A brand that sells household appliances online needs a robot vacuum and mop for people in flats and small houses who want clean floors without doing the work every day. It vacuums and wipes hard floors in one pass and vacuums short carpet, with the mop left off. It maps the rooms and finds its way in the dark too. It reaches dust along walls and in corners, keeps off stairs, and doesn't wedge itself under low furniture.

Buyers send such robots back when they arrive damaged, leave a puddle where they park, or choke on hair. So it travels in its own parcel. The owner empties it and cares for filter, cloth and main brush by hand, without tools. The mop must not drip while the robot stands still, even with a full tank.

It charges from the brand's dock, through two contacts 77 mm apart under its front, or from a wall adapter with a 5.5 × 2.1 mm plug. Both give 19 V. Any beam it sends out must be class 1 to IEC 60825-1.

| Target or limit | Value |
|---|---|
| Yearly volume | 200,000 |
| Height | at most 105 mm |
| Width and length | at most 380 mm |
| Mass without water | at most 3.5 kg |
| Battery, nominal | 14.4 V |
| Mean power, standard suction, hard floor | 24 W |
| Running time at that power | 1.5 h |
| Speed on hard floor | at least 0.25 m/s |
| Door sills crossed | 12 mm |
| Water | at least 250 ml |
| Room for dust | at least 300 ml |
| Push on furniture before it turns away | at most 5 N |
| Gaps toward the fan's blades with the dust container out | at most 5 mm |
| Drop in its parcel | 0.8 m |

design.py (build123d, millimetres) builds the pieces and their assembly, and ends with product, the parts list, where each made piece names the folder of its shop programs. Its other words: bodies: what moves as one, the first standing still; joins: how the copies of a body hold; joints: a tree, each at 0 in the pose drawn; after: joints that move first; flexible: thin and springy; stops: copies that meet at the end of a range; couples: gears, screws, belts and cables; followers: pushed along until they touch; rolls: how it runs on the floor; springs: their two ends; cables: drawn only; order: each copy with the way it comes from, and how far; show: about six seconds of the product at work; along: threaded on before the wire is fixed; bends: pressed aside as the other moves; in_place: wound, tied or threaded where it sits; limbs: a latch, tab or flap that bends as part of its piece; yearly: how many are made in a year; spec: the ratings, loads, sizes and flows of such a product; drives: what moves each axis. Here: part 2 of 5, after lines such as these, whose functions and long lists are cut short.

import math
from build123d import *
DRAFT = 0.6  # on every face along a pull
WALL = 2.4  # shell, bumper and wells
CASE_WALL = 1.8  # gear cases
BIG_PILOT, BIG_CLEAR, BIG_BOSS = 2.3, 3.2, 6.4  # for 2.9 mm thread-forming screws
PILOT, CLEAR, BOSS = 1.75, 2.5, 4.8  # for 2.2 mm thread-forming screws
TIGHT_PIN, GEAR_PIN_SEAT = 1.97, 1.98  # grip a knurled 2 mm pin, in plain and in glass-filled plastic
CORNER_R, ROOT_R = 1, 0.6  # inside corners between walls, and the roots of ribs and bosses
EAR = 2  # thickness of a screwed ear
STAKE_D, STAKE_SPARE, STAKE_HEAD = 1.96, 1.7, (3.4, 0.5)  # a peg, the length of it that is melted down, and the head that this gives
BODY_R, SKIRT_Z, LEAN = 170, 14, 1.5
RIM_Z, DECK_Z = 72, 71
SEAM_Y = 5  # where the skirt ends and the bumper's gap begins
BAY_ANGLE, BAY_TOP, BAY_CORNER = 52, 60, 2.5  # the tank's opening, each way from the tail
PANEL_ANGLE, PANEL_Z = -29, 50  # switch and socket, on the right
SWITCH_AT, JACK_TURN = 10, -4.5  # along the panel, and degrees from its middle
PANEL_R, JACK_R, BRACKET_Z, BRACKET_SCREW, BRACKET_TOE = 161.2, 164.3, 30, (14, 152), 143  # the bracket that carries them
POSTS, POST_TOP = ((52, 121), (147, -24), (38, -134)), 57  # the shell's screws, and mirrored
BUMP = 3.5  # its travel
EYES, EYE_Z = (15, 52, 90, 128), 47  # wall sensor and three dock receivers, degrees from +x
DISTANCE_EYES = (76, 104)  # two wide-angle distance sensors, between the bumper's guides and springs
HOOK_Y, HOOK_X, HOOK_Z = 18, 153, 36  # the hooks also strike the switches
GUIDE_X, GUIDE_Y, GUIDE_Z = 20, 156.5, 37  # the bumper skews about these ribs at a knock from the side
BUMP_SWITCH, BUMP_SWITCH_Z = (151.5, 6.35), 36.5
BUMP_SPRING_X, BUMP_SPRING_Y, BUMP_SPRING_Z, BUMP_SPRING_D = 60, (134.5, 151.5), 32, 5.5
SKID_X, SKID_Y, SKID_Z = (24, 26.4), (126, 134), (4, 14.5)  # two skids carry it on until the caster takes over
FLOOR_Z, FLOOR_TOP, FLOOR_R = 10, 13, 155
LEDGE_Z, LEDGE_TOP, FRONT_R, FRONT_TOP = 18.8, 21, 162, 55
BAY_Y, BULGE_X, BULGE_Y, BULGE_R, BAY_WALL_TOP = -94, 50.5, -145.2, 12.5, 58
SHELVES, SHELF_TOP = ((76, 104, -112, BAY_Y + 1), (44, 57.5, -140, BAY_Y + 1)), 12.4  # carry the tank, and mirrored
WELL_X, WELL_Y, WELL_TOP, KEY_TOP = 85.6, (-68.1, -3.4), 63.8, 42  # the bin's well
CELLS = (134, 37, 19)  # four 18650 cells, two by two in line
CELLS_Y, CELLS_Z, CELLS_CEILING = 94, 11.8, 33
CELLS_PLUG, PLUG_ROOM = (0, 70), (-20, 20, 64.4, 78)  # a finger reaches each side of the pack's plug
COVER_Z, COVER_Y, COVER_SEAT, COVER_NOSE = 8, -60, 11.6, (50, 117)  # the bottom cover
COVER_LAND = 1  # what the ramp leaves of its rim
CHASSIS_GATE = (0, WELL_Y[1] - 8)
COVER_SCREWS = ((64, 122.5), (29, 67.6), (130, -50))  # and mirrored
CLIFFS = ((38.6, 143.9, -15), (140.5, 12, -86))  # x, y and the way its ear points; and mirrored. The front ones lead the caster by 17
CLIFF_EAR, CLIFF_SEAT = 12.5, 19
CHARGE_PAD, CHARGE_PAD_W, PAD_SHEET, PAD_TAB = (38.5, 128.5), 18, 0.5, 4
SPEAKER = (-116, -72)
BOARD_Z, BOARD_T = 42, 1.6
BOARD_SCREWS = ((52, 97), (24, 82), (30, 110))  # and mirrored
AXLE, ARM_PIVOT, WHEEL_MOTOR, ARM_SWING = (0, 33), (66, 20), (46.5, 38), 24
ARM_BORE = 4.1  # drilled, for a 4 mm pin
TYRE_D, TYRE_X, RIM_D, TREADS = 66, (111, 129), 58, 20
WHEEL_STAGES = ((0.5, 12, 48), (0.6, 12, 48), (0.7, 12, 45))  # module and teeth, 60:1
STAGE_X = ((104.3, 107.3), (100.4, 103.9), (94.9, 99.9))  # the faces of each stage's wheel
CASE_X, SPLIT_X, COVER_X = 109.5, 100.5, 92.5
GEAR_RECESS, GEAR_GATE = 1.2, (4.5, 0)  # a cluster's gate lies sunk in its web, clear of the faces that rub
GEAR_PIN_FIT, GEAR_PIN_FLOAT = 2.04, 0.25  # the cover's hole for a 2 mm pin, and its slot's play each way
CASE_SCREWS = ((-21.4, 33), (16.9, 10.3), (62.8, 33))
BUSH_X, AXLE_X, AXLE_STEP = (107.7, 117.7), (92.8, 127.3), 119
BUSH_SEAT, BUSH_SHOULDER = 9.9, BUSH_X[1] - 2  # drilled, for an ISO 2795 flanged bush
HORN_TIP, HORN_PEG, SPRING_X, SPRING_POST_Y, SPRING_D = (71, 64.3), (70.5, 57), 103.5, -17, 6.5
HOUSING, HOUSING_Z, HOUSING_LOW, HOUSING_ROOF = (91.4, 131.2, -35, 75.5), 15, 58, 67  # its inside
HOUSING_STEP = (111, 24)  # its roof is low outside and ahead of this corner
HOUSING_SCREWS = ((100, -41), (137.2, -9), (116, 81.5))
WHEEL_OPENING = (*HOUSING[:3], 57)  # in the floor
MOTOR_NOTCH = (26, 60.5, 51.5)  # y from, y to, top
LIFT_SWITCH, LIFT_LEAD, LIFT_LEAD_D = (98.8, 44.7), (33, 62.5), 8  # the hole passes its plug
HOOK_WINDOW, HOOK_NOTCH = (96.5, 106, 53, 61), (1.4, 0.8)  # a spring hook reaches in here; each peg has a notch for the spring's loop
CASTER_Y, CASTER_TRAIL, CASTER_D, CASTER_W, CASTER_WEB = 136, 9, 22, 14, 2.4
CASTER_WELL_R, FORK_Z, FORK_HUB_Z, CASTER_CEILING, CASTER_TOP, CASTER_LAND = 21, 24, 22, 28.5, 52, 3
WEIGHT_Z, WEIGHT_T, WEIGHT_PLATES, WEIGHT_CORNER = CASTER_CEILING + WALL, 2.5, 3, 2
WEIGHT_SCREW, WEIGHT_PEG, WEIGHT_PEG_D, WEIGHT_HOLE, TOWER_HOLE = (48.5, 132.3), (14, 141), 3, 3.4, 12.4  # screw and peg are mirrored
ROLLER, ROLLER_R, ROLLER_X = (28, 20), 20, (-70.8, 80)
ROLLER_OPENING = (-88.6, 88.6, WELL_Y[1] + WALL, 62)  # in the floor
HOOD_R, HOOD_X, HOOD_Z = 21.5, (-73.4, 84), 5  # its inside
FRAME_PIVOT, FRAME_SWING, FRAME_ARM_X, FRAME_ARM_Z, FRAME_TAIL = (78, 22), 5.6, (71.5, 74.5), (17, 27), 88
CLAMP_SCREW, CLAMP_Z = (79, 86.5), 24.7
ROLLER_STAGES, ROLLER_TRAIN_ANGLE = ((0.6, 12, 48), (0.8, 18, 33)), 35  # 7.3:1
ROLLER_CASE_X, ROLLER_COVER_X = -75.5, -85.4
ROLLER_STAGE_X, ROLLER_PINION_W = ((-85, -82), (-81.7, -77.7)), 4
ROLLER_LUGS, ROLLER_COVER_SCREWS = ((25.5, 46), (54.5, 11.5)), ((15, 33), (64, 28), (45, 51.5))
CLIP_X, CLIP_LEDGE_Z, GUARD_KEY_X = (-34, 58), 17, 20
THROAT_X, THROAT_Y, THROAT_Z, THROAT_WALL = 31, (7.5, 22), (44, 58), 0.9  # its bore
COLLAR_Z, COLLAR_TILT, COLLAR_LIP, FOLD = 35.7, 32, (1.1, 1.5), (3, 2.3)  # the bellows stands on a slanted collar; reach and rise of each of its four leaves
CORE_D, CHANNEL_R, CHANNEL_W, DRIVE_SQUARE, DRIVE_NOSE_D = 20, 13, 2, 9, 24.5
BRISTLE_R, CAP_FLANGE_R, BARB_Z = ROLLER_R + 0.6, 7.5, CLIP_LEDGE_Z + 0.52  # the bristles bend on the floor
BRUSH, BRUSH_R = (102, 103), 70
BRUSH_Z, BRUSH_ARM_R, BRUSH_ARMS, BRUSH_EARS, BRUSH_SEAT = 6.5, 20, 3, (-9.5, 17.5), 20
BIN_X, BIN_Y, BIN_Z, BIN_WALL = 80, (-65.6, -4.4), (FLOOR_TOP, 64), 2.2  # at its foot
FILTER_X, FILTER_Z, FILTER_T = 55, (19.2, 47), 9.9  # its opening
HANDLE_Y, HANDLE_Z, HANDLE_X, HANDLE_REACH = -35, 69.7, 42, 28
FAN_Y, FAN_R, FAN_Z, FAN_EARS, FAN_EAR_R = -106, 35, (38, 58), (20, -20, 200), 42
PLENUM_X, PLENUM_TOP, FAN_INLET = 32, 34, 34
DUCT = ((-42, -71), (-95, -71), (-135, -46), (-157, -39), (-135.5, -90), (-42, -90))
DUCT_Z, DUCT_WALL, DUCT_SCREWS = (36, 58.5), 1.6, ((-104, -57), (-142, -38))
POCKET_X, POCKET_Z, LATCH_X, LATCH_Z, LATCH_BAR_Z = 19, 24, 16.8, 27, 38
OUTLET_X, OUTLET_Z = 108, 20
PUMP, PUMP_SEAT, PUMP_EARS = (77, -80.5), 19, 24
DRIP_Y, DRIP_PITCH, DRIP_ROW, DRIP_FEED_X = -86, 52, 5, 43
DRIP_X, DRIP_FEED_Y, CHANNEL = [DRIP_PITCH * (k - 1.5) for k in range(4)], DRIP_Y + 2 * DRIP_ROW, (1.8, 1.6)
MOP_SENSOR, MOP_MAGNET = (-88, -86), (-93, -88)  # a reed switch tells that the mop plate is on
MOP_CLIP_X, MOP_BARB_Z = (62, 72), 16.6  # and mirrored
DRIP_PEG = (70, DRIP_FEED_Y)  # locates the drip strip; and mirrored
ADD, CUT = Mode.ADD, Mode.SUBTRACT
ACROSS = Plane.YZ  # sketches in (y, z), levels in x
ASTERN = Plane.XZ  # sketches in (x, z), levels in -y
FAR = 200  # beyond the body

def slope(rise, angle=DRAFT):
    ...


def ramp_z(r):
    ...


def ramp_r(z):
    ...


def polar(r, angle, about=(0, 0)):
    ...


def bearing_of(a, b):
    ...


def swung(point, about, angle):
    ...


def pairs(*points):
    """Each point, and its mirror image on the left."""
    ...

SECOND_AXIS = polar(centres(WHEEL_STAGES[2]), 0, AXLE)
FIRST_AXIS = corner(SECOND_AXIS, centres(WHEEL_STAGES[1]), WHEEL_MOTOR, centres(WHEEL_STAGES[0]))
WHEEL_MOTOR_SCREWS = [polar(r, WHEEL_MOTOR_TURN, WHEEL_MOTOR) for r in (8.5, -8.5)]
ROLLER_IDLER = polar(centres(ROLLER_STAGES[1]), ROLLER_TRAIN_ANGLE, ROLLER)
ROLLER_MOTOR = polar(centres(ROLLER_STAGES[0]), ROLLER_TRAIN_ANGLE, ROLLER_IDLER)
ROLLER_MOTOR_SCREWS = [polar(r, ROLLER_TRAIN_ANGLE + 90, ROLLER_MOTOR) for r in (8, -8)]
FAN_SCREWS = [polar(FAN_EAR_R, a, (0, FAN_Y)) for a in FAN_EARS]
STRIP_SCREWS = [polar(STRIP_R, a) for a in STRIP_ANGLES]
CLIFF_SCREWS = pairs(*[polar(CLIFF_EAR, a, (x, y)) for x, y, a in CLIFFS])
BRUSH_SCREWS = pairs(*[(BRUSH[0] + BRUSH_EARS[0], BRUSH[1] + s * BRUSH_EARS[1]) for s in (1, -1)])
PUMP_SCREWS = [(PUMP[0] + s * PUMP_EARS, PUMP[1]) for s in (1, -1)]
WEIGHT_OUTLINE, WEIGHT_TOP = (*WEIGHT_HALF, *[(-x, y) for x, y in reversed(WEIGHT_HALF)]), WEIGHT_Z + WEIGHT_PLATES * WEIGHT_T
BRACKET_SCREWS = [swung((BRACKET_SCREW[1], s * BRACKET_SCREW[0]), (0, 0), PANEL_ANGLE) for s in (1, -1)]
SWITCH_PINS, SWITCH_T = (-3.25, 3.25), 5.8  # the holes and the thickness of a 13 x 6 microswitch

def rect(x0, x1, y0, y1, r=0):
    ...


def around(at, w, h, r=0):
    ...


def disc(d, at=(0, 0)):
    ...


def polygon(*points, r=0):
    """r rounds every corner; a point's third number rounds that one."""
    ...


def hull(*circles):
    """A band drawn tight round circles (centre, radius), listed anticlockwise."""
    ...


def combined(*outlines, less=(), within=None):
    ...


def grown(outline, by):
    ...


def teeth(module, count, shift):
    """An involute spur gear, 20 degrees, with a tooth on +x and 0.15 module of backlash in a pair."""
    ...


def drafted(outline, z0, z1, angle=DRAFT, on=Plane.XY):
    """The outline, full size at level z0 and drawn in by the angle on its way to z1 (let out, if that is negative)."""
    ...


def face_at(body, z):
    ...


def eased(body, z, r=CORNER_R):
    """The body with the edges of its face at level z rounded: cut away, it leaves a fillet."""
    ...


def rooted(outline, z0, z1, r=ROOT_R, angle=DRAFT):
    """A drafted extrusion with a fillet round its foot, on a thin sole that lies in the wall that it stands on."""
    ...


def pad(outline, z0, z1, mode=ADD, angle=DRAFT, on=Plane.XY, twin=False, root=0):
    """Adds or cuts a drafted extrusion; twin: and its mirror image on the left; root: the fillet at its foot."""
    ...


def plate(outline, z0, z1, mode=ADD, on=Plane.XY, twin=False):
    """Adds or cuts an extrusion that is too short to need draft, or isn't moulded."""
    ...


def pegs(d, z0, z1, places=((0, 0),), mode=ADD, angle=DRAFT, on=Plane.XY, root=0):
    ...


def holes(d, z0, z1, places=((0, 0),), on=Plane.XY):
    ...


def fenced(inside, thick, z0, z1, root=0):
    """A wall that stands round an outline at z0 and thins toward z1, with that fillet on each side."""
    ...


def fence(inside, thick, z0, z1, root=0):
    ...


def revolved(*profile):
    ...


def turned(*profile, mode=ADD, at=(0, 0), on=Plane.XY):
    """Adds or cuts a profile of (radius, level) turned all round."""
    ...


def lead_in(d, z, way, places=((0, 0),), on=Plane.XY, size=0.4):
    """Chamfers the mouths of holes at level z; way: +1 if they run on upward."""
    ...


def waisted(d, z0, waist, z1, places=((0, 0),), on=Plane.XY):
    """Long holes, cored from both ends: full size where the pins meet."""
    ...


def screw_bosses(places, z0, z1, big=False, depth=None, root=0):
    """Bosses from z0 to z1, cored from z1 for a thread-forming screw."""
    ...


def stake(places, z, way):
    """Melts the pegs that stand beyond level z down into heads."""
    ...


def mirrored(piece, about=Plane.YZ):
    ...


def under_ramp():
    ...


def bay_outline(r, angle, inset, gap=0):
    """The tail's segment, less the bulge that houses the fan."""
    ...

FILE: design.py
# The chassis

def bay_void():
    """With two shallow grooves for the mop plate's clips."""
    grooves = [rect(side * (MOP_CLIP_X[0] - 1), side * (MOP_CLIP_X[1] + 1), BAY_Y - 2, BAY_Y + 0.4) for side in (1, -1)]
    outline = bay_outline(FAR, BAY_ANGLE, 0)
    outline = outline.fillet_2d(CORNER_R, [outline.vertices().sort_by_distance((x, y, 0))[0] for x, y in pairs((BULGE_X, BAY_Y))])
    return drafted(combined(outline, *grooves), FLOOR_Z, BAY_TOP, -DRAFT)


def inlet_hole():
    return drafted(disc(5, (OUTLET_X, OUTLET_Z)), FAR, -BAY_Y - 4, 0, ASTERN)


def cells_outline(gap):
    return around((0, CELLS_Y), CELLS[0] + 2 * gap, CELLS[1] + 2 * gap, 2)


def plenum_outline():
    return combined(disc(2 * PLENUM_X, (0, FAN_Y)), rect(-PLENUM_X, PLENUM_X, FAN_Y, WELL_Y[0] - 1))


BUMP_STAKES = pairs(*[(BUMP_SWITCH[0] + x, BUMP_SWITCH[1]) for x in SWITCH_PINS])


def water_channels():
    """A tree that forks twice, so that the way to each drip hole is as long as to the others."""
    trunk, fork = DRIP_Y + DRIP_ROW, DRIP_PITCH
    runs = [(0, DRIP_FEED_X, DRIP_FEED_Y, DRIP_FEED_Y), (0, 0, trunk, DRIP_FEED_Y), (-fork, fork, trunk, trunk)]
    runs += [run for x in (-fork, fork) for run in ((x, x, DRIP_Y, trunk), (x - fork / 2, x + fork / 2, DRIP_Y, DRIP_Y))]
    half = CHANNEL[0] / 2
    return combined(*[rect(x0 - half, x1 + half, y0 - half, y1 + half) for x0, x1, y0, y1 in runs])


def seal_lead(y, top):
    """Leads the bin's lip seal over the top of a wall at y."""
    return polygon((y + 0.1, top - 2.4), (y + 0.1, top), (y - 0.8, top))


TUB_SIDE = ((ramp_r(FLOOR_Z), FLOOR_Z), (FLOOR_R + 0.6, ramp_z(FLOOR_R + 0.6)), (FLOOR_R + 3, LEDGE_Z))


def under_ledge():
    return revolved(*TUB_SIDE, (FAR, LEDGE_Z), (FAR, FLOOR_Z))


def chassis_moulding():
    rear_r, outside = BODY_R - WALL - 0.6, under_ledge()
    inside = ((FLOOR_R + 1.3, LEDGE_TOP), (FLOOR_R - 1.7, FLOOR_TOP), (0, FLOOR_TOP))
    with BuildPart() as chassis:
        # the tub: a ledge inside the skirt behind, a tall wall inside the bumper in front
        turned((0, FLOOR_Z), *TUB_SIDE, (rear_r, LEDGE_Z), (rear_r - 0.2, LEDGE_TOP), *inside)
        plate(combined(rect(-FAR, FAR, SEAM_Y - 0.2, FAR), less=[disc(2 * FRONT_R)], within=rect(0, FAR, 0, FAR)), LEDGE_Z, LEDGE_TOP, CUT, twin=True)
        add(drafted(disc(2 * FRONT_R), LEDGE_TOP, FRONT_TOP).cut(eased(drafted(disc(2 * (FRONT_R - 2.4)), LEDGE_TOP, FRONT_TOP, -DRAFT), LEDGE_TOP))
            & drafted(rect(-FAR, FAR, SEAM_Y, FAR), LEDGE_TOP, FRONT_TOP))
        add(drafted(disc(2 * (rear_r - 0.4)), LEDGE_TOP, 30, LEAN).cut(eased(drafted(disc(2 * (rear_r - 2.4)), LEDGE_TOP, 30, -DRAFT), LEDGE_TOP))
            & drafted(rect(-FAR, FAR, -FAR, SEAM_Y - 0.4), LEDGE_TOP, 30))
        # the tank's bay, with two shelves each side, ramped where the tank comes in
        wall = drafted(bay_outline(rear_r - 1.4, BAY_ANGLE, -2.6), FLOOR_Z, BAY_WALL_TOP)
        add(wall.cut(outside))
        foot = bay_outline(rear_r - 1.4, BAY_ANGLE, slope(FLOOR_TOP - FLOOR_Z) - 2.6)
        add(rooted(foot, FLOOR_TOP, FLOOR_TOP + 2, CORNER_R) & drafted(disc(2 * FLOOR_R), FLOOR_Z, LEDGE_Z, 0))
        add(bay_void(), mode=CUT)
        for x0, x1, y0, y1 in SHELVES:
            plate(polygon((y1, FLOOR_Z), (y1, SHELF_TOP), (y0 + 6, SHELF_TOP), (y0, FLOOR_Z + 0.8), (y0, FLOOR_Z)), x0, x1, on=ACROSS, twin=True)
        add(inlet_hole(), mode=CUT)
        # the bin's well, open to the throat in front and to the fan's plenum behind
        well = rect(-WELL_X, WELL_X, *WELL_Y, 3)
        fence(well, 2.4, FLOOR_TOP, WELL_TOP)
        add(fenced(well, 2.4, FLOOR_TOP, FLOOR_TOP + 2, CORNER_R) & drafted(rect(-FAR, FAR, -FAR, WELL_Y[1] + 1.2), FLOOR_Z, WELL_TOP))
        plate(seal_lead(WELL_Y[0] - slope(WELL_TOP - FLOOR_TOP), WELL_TOP), -FILTER_X - 10, FILTER_X + 10, CUT, ACROSS)
        pad(rect(59, 61.4, BIN_Y[1] + 0.1, WELL_Y[1] + 1.5), FLOOR_TOP, WELL_TOP - 6, twin=True)  # these hold the bin back on its seal
        pad(around((WELL_X - 1.8, HANDLE_Y), 5.6, 2.4), FLOOR_TOP, KEY_TOP)  # a bin that is turned round stands on this key
        add(fenced(plenum_outline(), 2, FLOOR_TOP, PLENUM_TOP, CORNER_R) & drafted(rect(-FAR, FAR, -FAR, WELL_Y[0] - 1.2), FLOOR_Z, PLENUM_TOP))
        pad(rect(-PLENUM_X + 1, PLENUM_X - 1, WELL_Y[0] - 4, WELL_Y[0] + 2), FILTER_Z[0], WELL_TOP, CUT, -DRAFT)
        plate(seal_lead(WELL_Y[0], FILTER_Z[0]), -PLENUM_X + 1, PLENUM_X - 1, CUT, ACROSS)
        pad(rect(-THROAT_X - 4, THROAT_X + 4, WELL_Y[1] - 2, WELL_Y[1] + 4), THROAT_Z[0] - 2, WELL_TOP, CUT, -DRAFT)
        screw_bosses(FAN_SCREWS, FLOOR_TOP, PLENUM_TOP, big=True, root=ROOT_R)
        screw_bosses(DUCT_SCREWS, FLOOR_TOP, DUCT_Z[0], big=True, root=ROOT_R)
        pad(rect(-58, -56.4, DUCT[-1][1] - 2, WELL_Y[0] - 1.2), FLOOR_TOP, DUCT_Z[0], root=ROOT_R)
        # wheel seats and the roller's opening
        seat = rect(*HOUSING, 2)
        pad(grown(seat, 2.4), FLOOR_TOP, HOUSING_Z, twin=True)
        pad(seat, FLOOR_TOP, HOUSING_Z, CUT, twin=True)
        plate(rect(*WHEEL_OPENING, 2), FLOOR_Z, FLOOR_TOP, CUT, twin=True)
        pegs(9.4, FLOOR_TOP, HOUSING_Z, pairs(*HOUSING_SCREWS))
        pegs(6.2, FLOOR_Z, HOUSING_Z - EAR, pairs(*HOUSING_SCREWS), CUT)
        holes(BIG_CLEAR, FLOOR_Z, HOUSING_Z, pairs(*HOUSING_SCREWS))
        plate(rect(*ROLLER_OPENING, 2), FLOOR_Z, FLOOR_TOP, CUT)
        # the roller frame's pivot seats, clamp bosses and stops
        y, z = FRAME_PIVOT
        pad(rect(76.3, 79.7, y - 6, CLAMP_SCREW[1] - 2), FLOOR_TOP, CLAMP_Z, twin=True, root=ROOT_R)
        plate(combined(disc(5.3, FRAME_PIVOT), polygon((y - 2.65, z), (y + 2.65, z), (y + 2.75, CLAMP_Z), (y - 2.75, CLAMP_Z))), 75, 81, CUT, ACROSS, twin=True)
        screw_bosses(pairs(CLAMP_SCREW), FLOOR_TOP, CLAMP_Z, big=True, root=ROOT_R)
        pad(rect(FRAME_ARM_X[0] - 0.5, FRAME_ARM_X[1] + 0.5, 62, 65), FLOOR_TOP, FRAME_ARM_Z[0], twin=True)
        tail = swung((FRAME_TAIL, FRAME_ARM_Z[0]), FRAME_PIVOT, -FRAME_SWING)
        pad(rect(FRAME_ARM_X[0] - 2, FRAME_ARM_X[1] + 2, tail[0] - 2, tail[0] + 1), FLOOR_TOP, tail[1], twin=True)
        # battery well with the room for its plug, and the main board's bosses on it
        pad(cells_outline(0.8 + WALL), FLOOR_TOP, CELLS_CEILING + WALL, root=CORNER_R)
        back, top = CELLS_Y - CELLS[1] / 2 - 0.8 - WALL, CELLS_CEILING + WALL
        plate(polygon((back, top - 1.8), (back + 1.8, top), (back, top)), -FRAME_ARM_X[0], FRAME_ARM_X[0], CUT, ACROSS)  # the roller motor swings past here
        pad(grown(rect(*PLUG_ROOM, 2), 2.2), FLOOR_TOP, top)
        screw_bosses(pairs(*BOARD_SCREWS), top, BOARD_Z, root=ROOT_R)
        # the backing of the skids' grooves, the caster well, webbed to the front wall, and its tower
        pad(rect(SKID_X[0] - 2.3, SKID_X[1] + 2.3, SKID_Y[0] - 2.3, FLOOR_R + 2), FLOOR_TOP, SKID_Z[1] + 2, twin=True)
        pegs(2 * (CASTER_WELL_R + 2), FLOOR_TOP, CASTER_CEILING + WALL, [(0, CASTER_Y)], root=CORNER_R)
        pad(rect(-10, 10, CASTER_Y + CASTER_WELL_R - 4, FRONT_R - 1.5), LEDGE_TOP, CASTER_CEILING + WALL)
        pad(rect(-14, 14, CASTER_Y + CASTER_WELL_R - 6, FLOOR_R + 3), FLOOR_TOP, LEDGE_TOP)
        pegs(9.6, CASTER_CEILING + WALL, CASTER_TOP, [(0, CASTER_Y)], root=CORNER_R)
        # pegs and bosses for the counterweight
        pegs(WEIGHT_PEG_D, WEIGHT_Z, WEIGHT_TOP, pairs(WEIGHT_PEG))
        screw_bosses(pairs(WEIGHT_SCREW), FLOOR_TOP, WEIGHT_Z, big=True, root=ROOT_R)
        # tubes for the shell's screws
        pegs(11.6, FLOOR_TOP, POST_TOP, pairs(*POSTS), root=CORNER_R)
        pegs(7.4, FLOOR_Z, POST_TOP - EAR, pairs(*POSTS), CUT)
        holes(BIG_CLEAR, POST_TOP - EAR, POST_TOP, pairs(*POSTS))
        add(eased(drafted(cells_outline(0.8), FLOOR_Z, CELLS_CEILING), CELLS_CEILING), mode=CUT)
        add(eased(drafted(rect(*PLUG_ROOM, 2), FLOOR_Z, CELLS_CEILING), CELLS_CEILING), mode=CUT)
        pegs(10.4, FLOOR_TOP, COVER_SEAT + EAR, pairs(*COVER_SCREWS))
        pegs(BOSS, COVER_SEAT + EAR, COVER_SEAT + 7, pairs(*COVER_SCREWS))
        holes(7.4, FLOOR_Z, COVER_SEAT, pairs(*COVER_SCREWS))
        pegs(PILOT + 0.06, COVER_SEAT, COVER_SEAT + 7, pairs(*COVER_SCREWS), CUT)
        plate(around((CELLS_PLUG[0], CELLS_PLUG[1] + 1), 15, 12, 1), CELLS_CEILING - CORNER_R, top, CUT)
        add(eased(drafted(disc(2 * CASTER_WELL_R, (0, CASTER_Y)), FLOOR_Z, CASTER_CEILING), CASTER_CEILING), mode=CUT)
        pad(rect(-12, 12, CASTER_Y, FRONT_R), FLOOR_Z, LEDGE_Z, CUT)
        pegs(5.15, CASTER_CEILING, CASTER_TOP - CASTER_LAND, [(0, CASTER_Y)], CUT)  # the stem bears at the foot of this bore, and in the land at its top
        holes(4.1, CASTER_TOP - CASTER_LAND, CASTER_TOP, [(0, CASTER_Y)])
        lead_in(5.15, CASTER_CEILING, 1, [(0, CASTER_Y)], size=0.2)
        pad(rect(SKID_X[0] - 0.3, SKID_X[1] + 0.3, SKID_Y[0] - 0.3, FRONT_R), SKID_Z[1], FLOOR_Z, CUT, -DRAFT, twin=True)
        # side brush drives, cliff sensors, charging pads, speaker and pump
        screw_bosses(BRUSH_SCREWS, FLOOR_TOP, BRUSH_SEAT, big=True, root=ROOT_R)
        holes(10, FLOOR_Z, FLOOR_TOP, pairs(BRUSH))
        screw_bosses(CLIFF_SCREWS, FLOOR_TOP, CLIFF_SEAT, root=ROOT_R)
        for x, y, turn in CLIFFS:
            plate(around((0, 0), 12.4, 6.4, 1).moved(Location((x, y), turn)), FLOOR_Z, FLOOR_TOP, CUT, twin=True)
        for side in (1, -1):
            plate(around((CHARGE_PAD[0], CHARGE_PAD[1] + side * (CHARGE_PAD_W / 2 + 0.75)), PAD_TAB + 0.3, 1.5), FLOOR_Z, FLOOR_TOP, CUT, twin=True)
        fence(disc(28.3, SPEAKER), 1.4, FLOOR_TOP, FLOOR_TOP + 3)
        holes(24, FLOOR_TOP - 0.8, FLOOR_TOP, [SPEAKER])
        holes(3, FLOOR_Z, FLOOR_TOP, [SPEAKER, *[polar(r, 360 * k / n, SPEAKER) for r, n in ((4.8, 6), (9.6, 12)) for k in range(n)]])
        screw_bosses(PUMP_SCREWS, FLOOR_TOP, PUMP_SEAT, root=ROOT_R)
        fence(around(MOP_SENSOR, 14.4, 3.4), 1.3, FLOOR_TOP, FLOOR_TOP + 2)
        # water channels under the floor, and the nipple that feeds them
        plate(water_channels(), FLOOR_Z, FLOOR_Z + CHANNEL[1], CUT)
        holes(2.1, FLOOR_Z, FLOOR_Z + CHANNEL[1], pairs(DRIP_PEG))
        pegs(3.8, FLOOR_TOP, FLOOR_TOP + 6, [(DRIP_FEED_X, DRIP_FEED_Y)], angle=2)
        pegs(1.7, FLOOR_Z + CHANNEL[1], FLOOR_TOP + 6, [(DRIP_FEED_X, DRIP_FEED_Y)], CUT)
        # bumper: slots for hooks and guides, spring seats with their cradles, switch stands, bosses for the strip, and notches for the infrared sensors
        pad(rect(HOOK_X + 1, FAR, HOOK_Y - 2.3 - BUMP, HOOK_Y), HOOK_Z - 0.2, FRONT_TOP, CUT, -DRAFT, twin=True)
        pad(rect(BUMP_SPRING_X - 4.6, BUMP_SPRING_X + 4.6, 140, FAR), BUMP_SPRING_Z - 4.4, FRONT_TOP, CUT, -DRAFT, twin=True)
        pad(rect(GUIDE_X - 1.27, GUIDE_X + 1.27, GUIDE_Y - BUMP, FAR), GUIDE_Z - 0.2, FRONT_TOP, CUT, -DRAFT, twin=True)
        lean = slope(BUMP_SPRING_Z - 3 - FLOOR_TOP)
        pad(rect(BUMP_SPRING_X - 4.8, BUMP_SPRING_X + 4.8, BUMP_SPRING_Y[0] - 0.9 + lean - 2, BUMP_SPRING_Y[0] + lean), FLOOR_TOP, BUMP_SPRING_Z + 4, twin=True)
        for x, top in ((-3.7, BUMP_SPRING_Z + 3), (0, BUMP_SPRING_Z - BUMP_SPRING_D / 2 - 0.2), (3.7, BUMP_SPRING_Z + 3)):
            pad(rect(BUMP_SPRING_X + x - 0.85, BUMP_SPRING_X + x + 0.85, BUMP_SPRING_Y[0] - 1, BUMP_SPRING_Y[0] + 8), FLOOR_TOP, top, twin=True)
        pad(around(BUMP_SWITCH, 11, 3.6, 1.2), FLOOR_TOP, BUMP_SWITCH_Z, twin=True)
        pegs(STAKE_D, BUMP_SWITCH_Z, BUMP_SWITCH_Z + SWITCH_T + STAKE_SPARE, BUMP_STAKES)
        pegs(BOSS, LEDGE_Z, LEDGE_Z + 7.5, STRIP_SCREWS)
        pegs(PILOT + 0.06, LEDGE_Z, LEDGE_Z + 6, STRIP_SCREWS, CUT)
        add([drafted(rect(-6, 6, 150, FAR), EYE_Z, FRONT_TOP, -DRAFT).rotate(Axis.Z, a - 90) for a in EYES + DISTANCE_EYES], mode=CUT)
        # ribs tie the switch bracket's bosses to the wall, and carry its toe
        add([drafted(rect(BRACKET_TOE, rear_r - 2, y - 1, y + 1), FLOOR_TOP, BRACKET_Z).rotate(Axis.Z, PANEL_ANGLE) for y in (BRACKET_SCREW[0], -BRACKET_SCREW[0])])
        screw_bosses(BRACKET_SCREWS, FLOOR_TOP, BRACKET_Z, depth=8)
        add(outside.cut(bay_void()), mode=CUT)
    return chassis.part


def make_chassis():
    with BuildPart() as chassis:
        add(chassis_moulding())
        stake(BUMP_STAKES, BUMP_SWITCH_Z + SWITCH_T, 1)
    return chassis.part


JACK_SEAT = polar(JACK_R, JACK_TURN)
BRACKET_SPAN, BRACKET_TOP = (JACK_SEAT[1] - 9, SWITCH_AT + 13), PANEL_Z + 10
BRACKET_FACE = (polar(-9, JACK_TURN + 90, JACK_SEAT), polar(8.5, JACK_TURN + 90, JACK_SEAT), (PANEL_R, SWITCH_AT - 11.2), (PANEL_R, BRACKET_SPAN[1]))  # cranked out to the socket


def make_switch_bracket():  # its face looks along its own x
    foot, (y0, y1) = BRACKET_Z + EAR, BRACKET_SPAN
    with BuildPart() as bracket:
        # foot and three gussets, drawn inward from the wall; the low one lies under the socket's nut
        edge = -BRACKET_SCREW[0] - 4.4
        pad(rect(edge, y1, BRACKET_Z - 0.2, foot + 0.1), JACK_R, BRACKET_TOE, on=ACROSS)
        for y, top in ((edge + 0.9, PANEL_Z - 8.5), (SWITCH_AT - 12.5, BRACKET_TOP - 2), (y1 - 0.9, BRACKET_TOP - 2)):
            brace = polygon((BRACKET_TOE, BRACKET_Z), (JACK_R, BRACKET_Z), (JACK_R, top), (PANEL_R - 3, top - 0.2), (BRACKET_TOE, foot - 0.2))
            add(drafted(rect(y - 0.9, y + 0.9, BRACKET_Z - 1, BRACKET_TOP), JACK_R, BRACKET_TOE, on=ACROSS) & drafted(brace, -FAR, FAR, 0, ASTERN))
        plate(polygon(*BRACKET_FACE, (FAR, y1), (FAR, y0 - 1), (BRACKET_FACE[0][0], y0 - 1)), 0, BRACKET_TOP, CUT)
        plate(polygon(*BRACKET_FACE, *[(x - EAR, y) for x, y in reversed(BRACKET_FACE)]), BRACKET_Z, BRACKET_TOP)
        plate(rect(BRACKET_TOE, FAR, y0, y1), 0, BRACKET_Z, CUT)
        plate(around((SWITCH_AT, PANEL_Z), 19.3, 13), PANEL_R - EAR, PANEL_R, CUT, ACROSS)  # a 21 x 15 rocker switch
        holes(8.4, JACK_R - 4, JACK_R + 1, [(JACK_SEAT[1] + 0.1, PANEL_Z)], ACROSS)  # an M8 panel socket
        holes(CLEAR, BRACKET_Z, foot + 1, [(BRACKET_SCREW[1], s * BRACKET_SCREW[0]) for s in (1, -1)])
    return bracket.part

def make_bottom_cover():
    with BuildPart() as cover:
        plate(combined(disc(2 * ramp_r(FLOOR_Z - COVER_LAND)), within=rect(-FAR, FAR, COVER_Y, FAR)), COVER_Z, FLOOR_Z)
        chamfer(cover.faces().sort_by(Axis.Z)[0].edges().filter_by(GeomType.LINE), 1.2)
        add(under_ramp(), mode=CUT)
        # it leaves the nose free for caster, skids, cliff sensors and charging pads, and has openings for roller, wheels, side brushes and the other cliff sensors
        pad(rect(-COVER_NOSE[0], COVER_NOSE[0], COVER_NOSE[1], FAR, 4), FLOOR_Z - 0.8, COVER_Z, CUT, -45)
        plate(rect(-COVER_NOSE[0], COVER_NOSE[0], COVER_NOSE[1], FAR, 4), COVER_Z, FLOOR_Z, CUT)
        plate(rect(-HOUSING[0] - 3, HOUSING[0] + 3, *ROLLER_OPENING[2:], 2), COVER_Z, FLOOR_Z, CUT)
        plate(rect(*WHEEL_OPENING, 2), COVER_Z, FLOOR_Z, CUT, twin=True)
        holes(2 * CASTER_WELL_R, COVER_Z, FLOOR_Z, [(0, CASTER_Y)])
        holes(2 * BRUSH_ARM_R + 6, COVER_Z, FLOOR_Z, pairs(BRUSH))
        x, y, turn = CLIFFS[1]
        plate(around((0, 0), 14, 8, 2).moved(Location((x, y), turn)), COVER_Z, FLOOR_Z, CUT, twin=True)
        pegs(10, FLOOR_Z, FLOOR_Z - 0.7, [CHASSIS_GATE], CUT, 45)  # room for the vestige of the chassis's gate
        # ribs carry the battery; the screw heads are sunk
        for x in (20, 50):
            plate(around((x, CELLS_Y), 1.5, CELLS[1] - 6), FLOOR_Z, CELLS_Z, twin=True)
        pegs(7.1, FLOOR_Z, COVER_SEAT, pairs(*COVER_SCREWS), angle=0)
        holes(4.6, COVER_Z, FLOOR_Z - 0.2, pairs(*COVER_SCREWS))
        holes(CLEAR, COVER_Z, COVER_SEAT, pairs(*COVER_SCREWS))
    return cover.part


def make_battery_pad():  # 3 mm foam, squeezed over the pack
    with BuildPart() as foam:
        plate(around((0, 0), 90, 26, 2), 0, 3)
    return foam.part


def make_counterweight():  # one plate; it clears the shell's posts, the cliff sensors and the bumper's guides
    with BuildPart() as weight:
        plate(polygon(*WEIGHT_OUTLINE, r=WEIGHT_CORNER), 0, WEIGHT_T)
        holes(TOWER_HOLE, 0, WEIGHT_T, [(0, CASTER_Y)])
        holes(WEIGHT_HOLE, 0, WEIGHT_T, pairs(WEIGHT_SCREW, WEIGHT_PEG))
    return weight.part


TAB_Y, TAB_TOP = CHARGE_PAD_W / 2 + 0.5, FLOOR_TOP - FLOOR_Z + 3.2  # inside the contact's tabs, and their height before they are bent over


def charging_pad(tips):
    """The contact with its two tabs straight, or with their tips bent over the chassis floor."""
    w, t, up = TAB_Y, PAD_SHEET, FLOOR_TOP - FLOOR_Z
    with BuildPart() as contact:
        plate(around((0, 0), CHARGE_PAD_W, CHARGE_PAD_W - 2, 2), -t, 0)
        with BuildSketch(ACROSS):
            with BuildLine():
                if tips:
                    FilletPolyline((w - 2.75, up + t / 2), (w + t / 2, up + t / 2), (w + t / 2, -t / 2), (0, -t / 2), radius=1.5 * t)
                else:
                    FilletPolyline((w + t / 2, TAB_TOP - t / 2), (w + t / 2, -t / 2), (0, -t / 2), radius=1.5 * t)
                offset(amount=t / 2, kind=Kind.INTERSECTION, side=Side.BOTH)
            make_face()
        extrude(amount=PAD_TAB / 2, both=True)
        mirror(about=Plane.XZ)
    return contact.part


def make_charging_pad():
    return charging_pad(True)


# Wheel modules. The arm's pieces lie in (y, z), with x along their own z.

def spur(stage, large):
    module, small_count, large_count = stage
    return teeth(module, large_count, -0.3) if large else teeth(module, small_count, 0.3)


def motor_pinion(stage, shaft, length):
    with BuildPart() as pinion:
        plate(spur(stage, False), 0, length)
        holes(shaft - 0.04, 0, length)
        lead_in(shaft - 0.04, length, -1, size=0.3)
    return pinion.part


def cluster(wheel_stage, wheel_z, pinion_stage, pinion_end):
    """A wheel and the next stage's pinion in one, for a 2 mm pin."""
    near, far = sorted(wheel_z, key=lambda z: abs(z - pinion_end))
    way = math.copysign(1, far - near)
    with BuildPart() as gear:
        plate(spur(wheel_stage, True), near, far)
        plate(spur(pinion_stage, False), near, pinion_end)
        plate(combined(disc(wheel_stage[0] * (wheel_stage[2] - 9)), less=[disc(7)]), far, far - way * GEAR_RECESS, CUT)
        holes(2.15, far, pinion_end)
    return gear.part


def make_wheel_pinion():
    return motor_pinion(WHEEL_STAGES[0], 2, 3.5)


def make_first_gear():
    return cluster(WHEEL_STAGES[0], STAGE_X[0], WHEEL_STAGES[1], STAGE_X[1][0] - 0.3)


def make_second_gear():
    return cluster(WHEEL_STAGES[1], STAGE_X[1], WHEEL_STAGES[2], STAGE_X[2][0] - 0.3)


def make_axle_gear():
    inner, outer = STAGE_X[2]
    with BuildPart() as gear:
        plate(spur(WHEEL_STAGES[2], True), inner, outer)
        plate(combined(disc(24), less=[disc(9.4)]), outer, outer - 2.6, CUT)
        pegs(9.4, outer, CASE_X - CASE_WALL - 0.2)
        waisted(5.88, inner, SPLIT_X, CASE_X)
        lead_in(6, CASE_X - CASE_WALL - 0.2, -1)
    return gear.part


def gear_room():
    return hull((AXLE, 17.2), (FIRST_AXIS, 13.3), (WHEEL_MOTOR, 12.6))


def horn_notch():
    w, deep = HOOK_NOTCH
    return drafted(rect(HORN_PEG[0] + 2.1 - deep, HORN_PEG[0] + 4, HORN_PEG[1] - 2.3, HORN_PEG[1] + 2.3), SPRING_X - w / 2, SPRING_X + w / 2, 0)


def make_right_gear_case():
    floor, cheek = CASE_X - CASE_WALL, CASE_X - 2.5
    with BuildPart() as case:
        pad(grown(gear_room(), CASE_WALL), CASE_X, SPLIT_X)
        add(eased(drafted(gear_room(), floor, SPLIT_X, -DRAFT), floor, CASE_WALL / 2), mode=CUT)
        for at, axis in zip(CASE_SCREWS, (AXLE, SECOND_AXIS, WHEEL_MOTOR)):
            pad(hull((at, 1.4), (polar(2.2, bearing_of(at, axis), at), 1.4)), CASE_X, SPLIT_X)
        screw_bosses(CASE_SCREWS, CASE_X, SPLIT_X, depth=7.5)
        # web to the pivot, pivot tube, and the horn with its pegs for spring and lift switch
        pad(combined(hull((WHEEL_MOTOR, 13), (ARM_PIVOT, 4.6)), hull((ARM_PIVOT, 4.6), (HORN_PEG, 3.8)), hull((HORN_PEG, 3.8), (HORN_TIP, 2.2)),
                     less=[grown(gear_room(), 1), disc(3, CASE_SCREWS[2])]), CASE_X, cheek)
        pad(hull((ARM_PIVOT, 3.8), (polar(30, bearing_of(ARM_PIVOT, HORN_PEG), ARM_PIVOT), 2.4)), CASE_X, CASE_X + 3)
        pegs(8, CASE_X, HOUSING[1] - 0.4, [ARM_PIVOT])
        pegs(8, cheek, HOUSING[0] + 0.4, [ARM_PIVOT], root=0.5)
        holes(ARM_BORE, *HOUSING[:2], [ARM_PIVOT])
        pegs(4.2, cheek, SPRING_X - 3, [HORN_PEG])
        add(horn_notch(), mode=CUT)
        pegs(3.6, cheek, LIFT_SWITCH[0], [HORN_TIP])
        # seats for the bush, the gear pins and the motor
        pegs(15, CASE_X, BUSH_SHOULDER, [AXLE], root=CORNER_R)
        holes(BUSH_SEAT, floor, BUSH_SHOULDER, [AXLE])
        lead_in(BUSH_SEAT, BUSH_SHOULDER, -1, [AXLE])
        pegs(4.4, CASE_X, CASE_X + 0.8, [FIRST_AXIS, SECOND_AXIS])
        pegs(5, floor, STAGE_X[0][1] + 0.1, [FIRST_AXIS])
        pegs(5, floor, STAGE_X[1][1] + 0.1, [SECOND_AXIS], root=CORNER_R)
        holes(GEAR_PIN_SEAT, SPLIT_X, CASE_X + 0.8, [FIRST_AXIS, SECOND_AXIS])
        holes(6.5, floor, CASE_X, [WHEEL_MOTOR])
        holes(3.2, floor, CASE_X, WHEEL_MOTOR_SCREWS)
    return case.part


def make_left_gear_case():
    return mirrored(make_right_gear_case(), Plane.XY)


def make_right_gear_cover():
    floor = COVER_X + CASE_WALL
    with BuildPart() as cover:
        pad(grown(gear_room(), CASE_WALL), SPLIT_X, COVER_X)
        for at, axis in zip(CASE_SCREWS, (AXLE, SECOND_AXIS, WHEEL_MOTOR)):
            plate(hull((at, 2.8), (axis, 6)), SPLIT_X, SPLIT_X - EAR)
        pad(gear_room(), SPLIT_X, floor, CUT)
        holes(CLEAR, SPLIT_X - EAR, SPLIT_X, CASE_SCREWS)
        # the second gear's pin locates the cover; the first gear's lies in a slot that points at it
        pegs(5, floor, STAGE_X[1][0] - 0.5, [FIRST_AXIS])
        holes(GEAR_PIN_FIT, COVER_X, SPLIT_X, [SECOND_AXIS])
        plate(hull(*[(polar(s * GEAR_PIN_FLOAT, bearing_of(FIRST_AXIS, SECOND_AXIS), FIRST_AXIS), GEAR_PIN_FIT / 2) for s in (1, -1)]), COVER_X, SPLIT_X, CUT)
        pegs(9.4, floor, STAGE_X[2][0] - 0.2, [AXLE])  # the axle gear bears on this ring, and its web runs free
        holes(6.2, COVER_X, SPLIT_X, [AXLE])
    return cover.part


def make_left_gear_cover():
    return mirrored(make_right_gear_cover(), Plane.XY)


AXLE_PROFILE = ((0, AXLE_X[0]), (2.6, AXLE_X[0]), (2.98, AXLE_X[0] + 0.4), (2.98, AXLE_STEP - 0.4), (2.5, AXLE_STEP + 0.4),
                (2.5, AXLE_X[1] - 0.4), (2.1, AXLE_X[1]), (0, AXLE_X[1]))


def make_axle():  # knurled under the gear and under the wheel
    with BuildPart() as axle:
        turned(*AXLE_PROFILE)
    return axle.part


def make_wheel():
    inner, outer = TYRE_X
    web = outer - WALL
    with BuildPart() as wheel:
        pegs(RIM_D, inner, outer)
        add(eased(drafted(disc(RIM_D - 2 * WALL), inner, web), web), mode=CUT)
        pegs(9.4, web, AXLE_STEP, root=CORNER_R)
        for k in range(6):
            add(drafted(rect(4, RIM_D / 2 - 1.5, -0.8, 0.8), web, AXLE_STEP + 1).rotate(Axis.Z, 60 * k))
        pegs(4.9, AXLE_X[1] + 0.2, AXLE_STEP, mode=CUT, angle=-DRAFT)  # tight on the axle's end; the knurl stands proud of all of it
        lead_in(5, AXLE_STEP, 1, size=0.5)
    return wheel.part


def make_tyre():
    inner, outer = TYRE_X
    middle, pitch = (inner + outer) / 2, 360 / TREADS
    with BuildPart() as tyre:
        for end, phase in ((inner, 0.5), (outer, 0)):  # two staggered rows of blocks
            gaps = [polygon(*[polar(r, pitch * (k + phase) + a) for r, a in ((31, -2.5), (35, -4), (35, 4), (31, 2.5))]) for k in range(TREADS)]
            pad(combined(disc(TYRE_D), less=gaps), middle, end)
        pegs(RIM_D, inner, outer, mode=CUT)
    return tyre.part


def motor_notch():
    y0, y1, top = MOTOR_NOTCH
    return drafted(rect(HOUSING[1] - 3, HOUSING[1] + 5, y0, y1), HOUSING_Z, top)


def hook_windows():
    """The window in the front wall; and, through the rear wall, the notch in the spring's post."""
    w, deep = HOOK_NOTCH
    return [drafted(rect(*HOOK_WINDOW, 1), -HOUSING[3] + 2, -HOUSING[3] - 4, 0, ASTERN),
            drafted(around((SPRING_X, HORN_PEG[1]), 4.6, w), -SPRING_POST_Y + 2 - deep, -HOUSING[2] + 4, 0, ASTERN)]


LIFT_STAKES = [(LIFT_SWITCH[0] + x, LIFT_SWITCH[1]) for x in SWITCH_PINS]


def wheel_housing_moulding():
    x0, x1, y0, y1 = HOUSING
    wall, roof, stop = 2, 1.7, swung(HORN_TIP, ARM_PIVOT, ARM_SWING)
    with BuildPart() as housing:
        # a cup over wheel and arm, lower at the front corner where the bumper's flange passes
        for grow, mode, thick in ((wall, ADD, roof), (0, CUT, 0)):
            inner, outer, rear, front = x0 - grow, x1 + grow, y0 - grow, y1 + grow
            x, y = (step + grow + slope(HOUSING_LOW - HOUSING_Z) for step in HOUSING_STEP)
            crown = polygon((inner, rear), (outer, rear), (outer, y), (x, y), (x, front), (inner, front), r=2 + grow)
            for outline, top in ((rect(inner, outer, rear, front, 2 + grow), HOUSING_LOW + thick), (crown, HOUSING_ROOF + thick)):
                add(eased(drafted(outline, HOUSING_Z, top), top, ROOT_R + thick), mode=mode)
        shoulder = face_at(housing.part, HOUSING_LOW + roof)
        fillet(shoulder.edges().filter_by(lambda edge: edge.center().X < x1 - 1 and edge.center().Y < y1 - 1), CORNER_R)
        add(motor_notch(), mode=CUT)
        holes(3.96, x0 - wall, x1 + wall, [ARM_PIVOT], ACROSS)
        for (x, y), towards in zip(HOUSING_SCREWS, ((0, 1), (-1, 0), (0, -1))):
            pad(around((x + 3.3 * towards[0], y + 3.3 * towards[1]), 2.6, 2.6), HOUSING_Z, HOUSING_Z + 8)
        pegs(BIG_BOSS, HOUSING_Z, HOUSING_Z + 9, HOUSING_SCREWS)
        holes(BIG_PILOT, HOUSING_Z, HOUSING_Z + 9, HOUSING_SCREWS)
        # stops at both ends of the swing, the spring's post with its stay, and pegs for the lift switch
        pad(rect(COVER_X + 3, SPLIT_X - 1, AXLE[0] - 1.2, AXLE[0] + 1.2), HOUSING_ROOF, AXLE[1] + 17.2 + CASE_WALL)
        pad(rect(CASE_X - 2.6, CASE_X + 0.2, stop[0] - 12, stop[0] - 2.2 + slope(HOUSING_ROOF - stop[1])), HOUSING_ROOF, stop[1] - 2)
        pegs(4.2, HOUSING_ROOF, HORN_PEG[1] - 3.5, [(SPRING_X, SPRING_POST_Y)])
        pad(rect(SPRING_X - 0.8, SPRING_X + 0.8, y0 - 0.5, SPRING_POST_Y), HOUSING_ROOF, HORN_PEG[1] + 1.5)
        pegs(STAKE_D, HOUSING_ROOF, HOUSING_ROOF - SWITCH_T - STAKE_SPARE, LIFT_STAKES)
        holes(LIFT_LEAD_D, x0 - wall, x0 + 1, [LIFT_LEAD], ACROSS)
        add(hook_windows(), mode=CUT)
    return housing.part


def make_right_wheel_housing():
    with BuildPart() as housing:
        add(wheel_housing_moulding())
        stake(LIFT_STAKES, HOUSING_ROOF - SWITCH_T, -1)
    return housing.part


def make_left_wheel_housing():
    return mirrored(make_right_wheel_housing())


def coil(outer, wire, length):
    with BuildPart() as spring:
        pegs(outer, 0, length, angle=0)
        holes(outer - 2 * wire, 0, length)
    return spring.part


WHEEL_SPRING_Y = (SPRING_POST_Y + 2, HORN_PEG[0] - 2.1)
LATCH_SPRING_D, LATCH_SPRING_Z = 5, (POCKET_Z, LATCH_BAR_Z - 2)


def make_wheel_spring():
    return coil(SPRING_D, 0.8, WHEEL_SPRING_Y[1] - WHEEL_SPRING_Y[0])


def make_bumper_spring():
    return coil(BUMP_SPRING_D, 0.4, BUMP_SPRING_Y[1] - BUMP_SPRING_Y[0])


def make_latch_spring():
    return coil(LATCH_SPRING_D, 0.5, LATCH_SPRING_Z[1] - LATCH_SPRING_Z[0])


# The caster

CASTER_AXLE = (-CASTER_TRAIL, CASTER_D / 2)
CHEEK_X = (CASTER_W / 2 + 0.3, CASTER_W / 2 + 3)


def axle_keyhole():
    """The pin snaps up into it past a waist 0.3 tight on each side; a slit lets the jaws spread."""
    y, z = CASTER_AXLE
    jaws = ((1.2, z), (1.2, z - 1.3), (2, z - 4.2))
    return combined(disc(2.96, CASTER_AXLE), polygon(*[(y + w, h) for w, h in jaws], *[(y - w, h) for w, h in reversed(jaws)]), rect(y - 0.6, y + 0.6, z, z + 7))


def make_caster_fork():
    y, z = CASTER_AXLE
    with BuildPart() as fork:
        pegs(2 * CASTER_WELL_R - 2, FORK_Z, FORK_Z + WALL)
        pegs(10, FORK_Z, FORK_HUB_Z)
        pegs(10, FORK_Z + WALL, CASTER_CEILING - 0.5)
        pegs(7, CASTER_CEILING - 0.5, CASTER_CEILING)  # a small thrust face turns easily
        cheek = combined(disc(8, CASTER_AXLE), polygon((y - 4, z), (y + 3.6, z - 1.7), (y + 11, FORK_Z), (y - 5, FORK_Z)))
        lean = slope(FORK_Z - z)
        body = drafted(cheek, 0, 12, 0, ACROSS) & drafted(rect(CHEEK_X[0] - lean, CHEEK_X[1] + lean, -20, 20), FORK_Z, 0)
        add([body, body.mirror(Plane.YZ)])
        plate(axle_keyhole(), -12, 12, CUT, ACROSS)
        holes(4.94, FORK_HUB_Z, CASTER_CEILING)
        lead_in(4.94, FORK_HUB_Z, 1)
    return fork.part


def make_caster_wheel():
    r, w = CASTER_D / 2, CASTER_W / 2
    half = ((r - 0.5, w - 2), (r - 1.6, w), (r - 2.8, w), (r - 2.9, CASTER_WEB / 2), (3.6, CASTER_WEB / 2), (3.5, w), (0, w))
    with BuildPart() as wheel:
        turned((r, 0), *half, *[(a, -b) for a, b in reversed(half)])
        waisted(3.2, -w, 0, w)
    return wheel.part


STEM_PROFILE = ((0, FORK_HUB_Z - 1), (2.9, FORK_HUB_Z - 1), (3.2, FORK_HUB_Z - 0.7), (3.2, FORK_HUB_Z), (2.5, FORK_HUB_Z), (2.5, CASTER_CEILING + CASTER_LAND),
                (2, CASTER_CEILING + CASTER_LAND + 1), (2, CASTER_TOP + 2), (1.6, CASTER_TOP + 2.4), (0, CASTER_TOP + 2.4))
STEM_GROOVE = (3.2, CASTER_TOP + 0.5, CASTER_TOP + 1.15)  # for a DIN 6799 clip, which never rubs on the tower


def make_caster_stem():
    d, low, high = STEM_GROOVE
    with BuildPart() as stem:
        turned(*STEM_PROFILE)
        turned((d / 2, low), (d, low), (d, high), (d / 2, high), mode=CUT)
    return stem.part


# The roller unit

def hood_body(grow):
    y, z = ROLLER
    r, lean = HOOD_R + grow, slope(z - HOOD_Z, 1)
    section = combined(disc(2 * r, ROLLER), polygon((y - r, z), (y - r - lean, HOOD_Z), (y + r + lean, HOOD_Z), (y + r, z)), within=rect(-FAR, FAR, HOOD_Z, FAR))
    return drafted(section, -FAR, FAR, 0, ACROSS) & drafted(rect(HOOD_X[0] - grow, HOOD_X[1] + grow, -FAR, FAR), HOOD_Z, DECK_Z)


def cap_outline(half):
    y, z = ROLLER
    lean = slope(z - HOOD_Z, 1)
    return combined(disc(2 * half, ROLLER), polygon((y - half, z), (y - half - lean, HOOD_Z), (y + half + lean, HOOD_Z), (y + half, z)))


def cap_notch():
    return drafted(cap_outline(5.1), HOOD_X[1] - 2, HOOD_X[1] + 4, 0, ACROSS)


HOOD_Y = tuple(ROLLER[0] + side * (HOOD_R + 2 + slope(ROLLER[1] - HOOD_Z, 1)) for side in (-1, 1))  # its outside, at the rim


def guard_key(gap):
    """A lug on the guard and its notch in the hood's front rim: turned round, the guard doesn't go on."""
    return around((GUARD_KEY_X, HOOD_Y[1] - 1), 6 + 2 * gap, 2 + 2 * gap)


def collar_z(y):
    return COLLAR_Z + slope(y - THROAT_Y[0], COLLAR_TILT)


def collar(grow, rise):
    """The throat's bore grown by so much, up to this height above the collar's slanted rim."""
    y0, y1 = THROAT_Y[0] - 5, THROAT_Y[1] + 5
    below = drafted(polygon((y0, 24), (y1, 24), (y1, collar_z(y1) + rise), (y0, collar_z(y0) + rise)), -FAR, FAR, 0, ACROSS)
    return drafted(rect(-THROAT_X - grow, THROAT_X + grow, THROAT_Y[0] - grow, THROAT_Y[1] + grow), 24, THROAT_Z[1]) & below


def make_roller_frame():
    with BuildPart() as frame:
        add(hood_body(2))
        # collar for the throat, lugs for the gear case, ledges for the guard's clips
        add([collar(2.4, 0), collar(COLLAR_LIP[0] + 0.1, COLLAR_LIP[1])])
        for (y, z), foot in zip(ROLLER_LUGS, (ROLLER[1] + HOOD_R, HOOD_Z)):
            pad(rect(ROLLER_CASE_X - slope(z - foot), ROLLER_CASE_X + 7.5, min(y - 2.3, HOOD_Y[1] - 1), y + 2.3), foot, z + 2.3 if foot > z - 6 else FRAME_ARM_Z[0])
        for x in CLIP_X:
            pad(rect(x - 5, x + 5, HOOD_Y[0] - 1, HOOD_Y[1] + 1), HOOD_Z, CLIP_LEDGE_Z)
        # two arms reach forward to the trunnions
        pad(rect(*FRAME_ARM_X, ROLLER[0] + 15, FRAME_TAIL), *FRAME_ARM_Z, twin=True)
        plate(disc(5, FRAME_PIVOT), FRAME_ARM_X[1] - 1, FRAME_ARM_X[1] + 7, on=ACROSS, twin=True)
        plate(disc(7, FRAME_PIVOT), FRAME_ARM_X[1] - 1, FRAME_ARM_X[1] + 1.5, on=ACROSS, twin=True)
        add(hood_body(0), mode=CUT)
        pad(rect(-THROAT_X, THROAT_X, *THROAT_Y), ROLLER[1], THROAT_Z[1], CUT)
        plate(guard_key(0.3), HOOD_Z, HOOD_Z + 3, CUT)
        add(cap_notch(), mode=CUT)
        holes(DRIVE_NOSE_D + 0.3, HOOD_X[0] - 3, HOOD_X[0] + 1, [ROLLER], ACROSS)
        holes(PILOT, ROLLER_CASE_X - 1, ROLLER_CASE_X + 6, ROLLER_LUGS, ACROSS)
    return frame.part


def make_pivot_clamp():
    reach = CLAMP_SCREW[1] - FRAME_PIVOT[0]
    with BuildPart() as clamp:
        plate(hull(((0, 0), 3.6), ((0, -reach - 2), 2.6)), 0, EAR)
        holes(BIG_CLEAR, 0, EAR)
    return clamp.part


def roller_gear_room():
    return hull((ROLLER, 14.5), (ROLLER_IDLER, 15.6), (ROLLER_MOTOR, 11.2), (ROLLER_IDLER, 15.6))


def make_roller_gear_case():
    floor, nose = ROLLER_CASE_X - CASE_WALL, ROLLER_X[0] - 0.5
    with BuildPart() as case:
        pad(grown(roller_gear_room(), CASE_WALL), ROLLER_CASE_X, ROLLER_COVER_X)
        for lug in ROLLER_LUGS:
            plate(hull((ROLLER, 8), (lug, 3)), floor, ROLLER_CASE_X)
        pad(roller_gear_room(), floor, ROLLER_COVER_X, CUT, -DRAFT)
        screw_bosses(ROLLER_COVER_SCREWS, ROLLER_CASE_X, ROLLER_COVER_X, depth=7.5)
        pegs(DRIVE_NOSE_D, ROLLER_CASE_X, nose, [ROLLER])
        holes(20.94, nose - 5, nose, [ROLLER])  # a 6801 bearing
        lead_in(20.94, nose, -1, [ROLLER])
        holes(18.8, floor, nose, [ROLLER])
        holes(GEAR_PIN_SEAT, floor, ROLLER_CASE_X, [ROLLER_IDLER])
        holes(10.1, floor, ROLLER_CASE_X, [ROLLER_MOTOR])
        holes(2.8, floor, ROLLER_CASE_X, ROLLER_MOTOR_SCREWS)
        holes(CLEAR, floor, ROLLER_CASE_X, ROLLER_LUGS)
    return case.part


def make_roller_gear_cover():
    outside = ROLLER_COVER_X - CASE_WALL
    with BuildPart() as cover:
        plate(combined(grown(roller_gear_room(), CASE_WALL), *[disc(5.6, at) for at in ROLLER_COVER_SCREWS]), outside, ROLLER_COVER_X)
        holes(CLEAR, outside, ROLLER_COVER_X, ROLLER_COVER_SCREWS)
        holes(4.2, outside, ROLLER_COVER_X, [ROLLER])
        holes(2.04, outside, ROLLER_COVER_X, [ROLLER_IDLER])
        holes(3, outside, ROLLER_COVER_X, [ROLLER_MOTOR])
    return cover.part


def make_roller_pinion():
    return motor_pinion(ROLLER_STAGES[0], 2.3, ROLLER_PINION_W)


def make_roller_idler():
    return cluster(ROLLER_STAGES[0], ROLLER_STAGE_X[0], ROLLER_STAGES[1], ROLLER_STAGE_X[1][1] + 0.2)


def make_roller_gear():
    outer, inner = ROLLER_STAGE_X[1]
    nose = ROLLER_X[0] - 0.5
    with BuildPart() as gear:
        plate(spur(ROLLER_STAGES[1], True), outer, inner)
        plate(combined(disc(20), less=[disc(14)]), inner, inner - 1.6, CUT)
        pegs(14, inner, nose - 5, angle=0)
        pegs(12.03, nose - 5, nose, angle=0)
        pad(around((0, 0), DRIVE_SQUARE, DRIVE_SQUARE, 1.4), nose, nose + 8)  # the driving square
        chamfer(gear.faces().sort_by(Axis.Z)[-1].edges(), 0.8)
        pegs(6, outer, ROLLER_COVER_X + 0.2)
        pegs(4, ROLLER_COVER_X + 0.2, ROLLER_COVER_X - CASE_WALL, angle=0)
        pegs(5.4, nose + 8, outer + 1.5, mode=CUT)
        pegs(2.4, outer + 1.5, ROLLER_COVER_X + 1, mode=CUT)
    return gear.part


def socket_outline(gap=0):
    """Two flats key it in the core."""
    return combined(disc(16 + gap), within=around((0, 0), 20, 14.4 + gap))


def roller_bores():
    """The core is hollow from each end, with seats for the socket and for a 625 bearing."""
    middle = sum(ROLLER_X) / 2
    seats = [drafted(socket_outline(0.15), ROLLER_X[0], ROLLER_X[0] + 10, on=ACROSS), drafted(disc(15.95), ROLLER_X[1], ROLLER_X[1] - 5, 0, ACROSS)]
    return [drafted(disc(14), end, middle - way * 1.2, on=ACROSS).fuse(seat) for end, way, seat in zip(ROLLER_X, (1, -1), seats)]


def make_roller_core():  # along its own x
    x0, x1 = ROLLER_X
    with BuildPart() as core:
        plate(disc(CORE_D), x0, x1, on=ACROSS)
        # four channels hold two bristle strips and two blades
        half, foot = CHANNEL_W / 2, CORE_D / 2 - 1
        for k in range(4):
            ribs = polygon((foot, -half - 1.6), (CHANNEL_R, -half - 1.4), (CHANNEL_R, half + 1.4), (foot, half + 1.6))
            plate(ribs.rotate(Axis.Z, 90 * k), x0, x1, on=ACROSS)
            plate(rect(CORE_D / 2, CHANNEL_R + 1, -half, half).rotate(Axis.Z, 90 * k), x0, x1, CUT, ACROSS)
        add(roller_bores(), mode=CUT)
    return core.part


def make_roller_socket():  # elastic: it cushions the square, and lets the roller tilt off it
    with BuildPart() as socket:
        pad(socket_outline(), 0, 10)
        pad(around((0, 0), DRIVE_SQUARE + 0.15, DRIVE_SQUARE + 0.15, 1.2), 0, 10, CUT)
    return socket.part


def make_roller_blade():
    with BuildPart() as blade:
        plate(rect(ROLLER_X[0] + 1, ROLLER_X[1] - 1, CORE_D / 2, ROLLER_R - 1, 0.5), -CHANNEL_W / 2, CHANNEL_W / 2)
    return blade.part


def make_bristle_strip():
    with BuildPart() as strip:
        plate(rect(ROLLER_X[0] + 1, ROLLER_X[1] - 1, CORE_D / 2, CHANNEL_R + 0.5), -CHANNEL_W / 2, CHANNEL_W / 2)
        with BuildSketch(Plane.XY):
            with Locations((sum(ROLLER_X) / 2, (CHANNEL_R + BRISTLE_R) / 2)):
                with GridLocations(6, 0, 25, 1):
                    Trapezoid(4.6, BRISTLE_R - CHANNEL_R, 83, rotation=180)
        extrude(amount=0.8, both=True)
    return strip.part


CAP_FACE = HOOD_X[1] - slope(ROLLER[1] + CAP_FLANGE_R - HOOD_Z) - 0.1  # lies against the hood's end wall


def make_roller_cap():
    wall = CAP_FACE
    with BuildPart() as cap:
        plate(cap_outline(CAP_FLANGE_R), wall - 2, wall)
        plate(cap_outline(5), wall, wall + 2.2)
        pegs(7.6, wall - 2, ROLLER_X[1], [ROLLER], angle=0)
        pegs(5.02, ROLLER_X[1], ROLLER_X[1] - 5, [ROLLER], angle=0)
        holes(2, wall + 2.2, ROLLER_X[1] - 3.5, [ROLLER])
    return cap.part


GUARD_Z, GUARD_OPENING = (HOOD_Z - 2, HOOD_Z), (ROLLER[0] - 15, ROLLER[0] + 15)


SKI_X, SKI_TIP = ROLLER_CASE_X + 8, ROLLER_OPENING[3] - 0.7
SKI = ((HOOD_Y[1] + 0.7, GUARD_Z[0]), (SKI_TIP, GUARD_Z[0] + slope(SKI_TIP - HOOD_Y[1] - 0.7, 30)))  # its underside lifts the frame over a sill
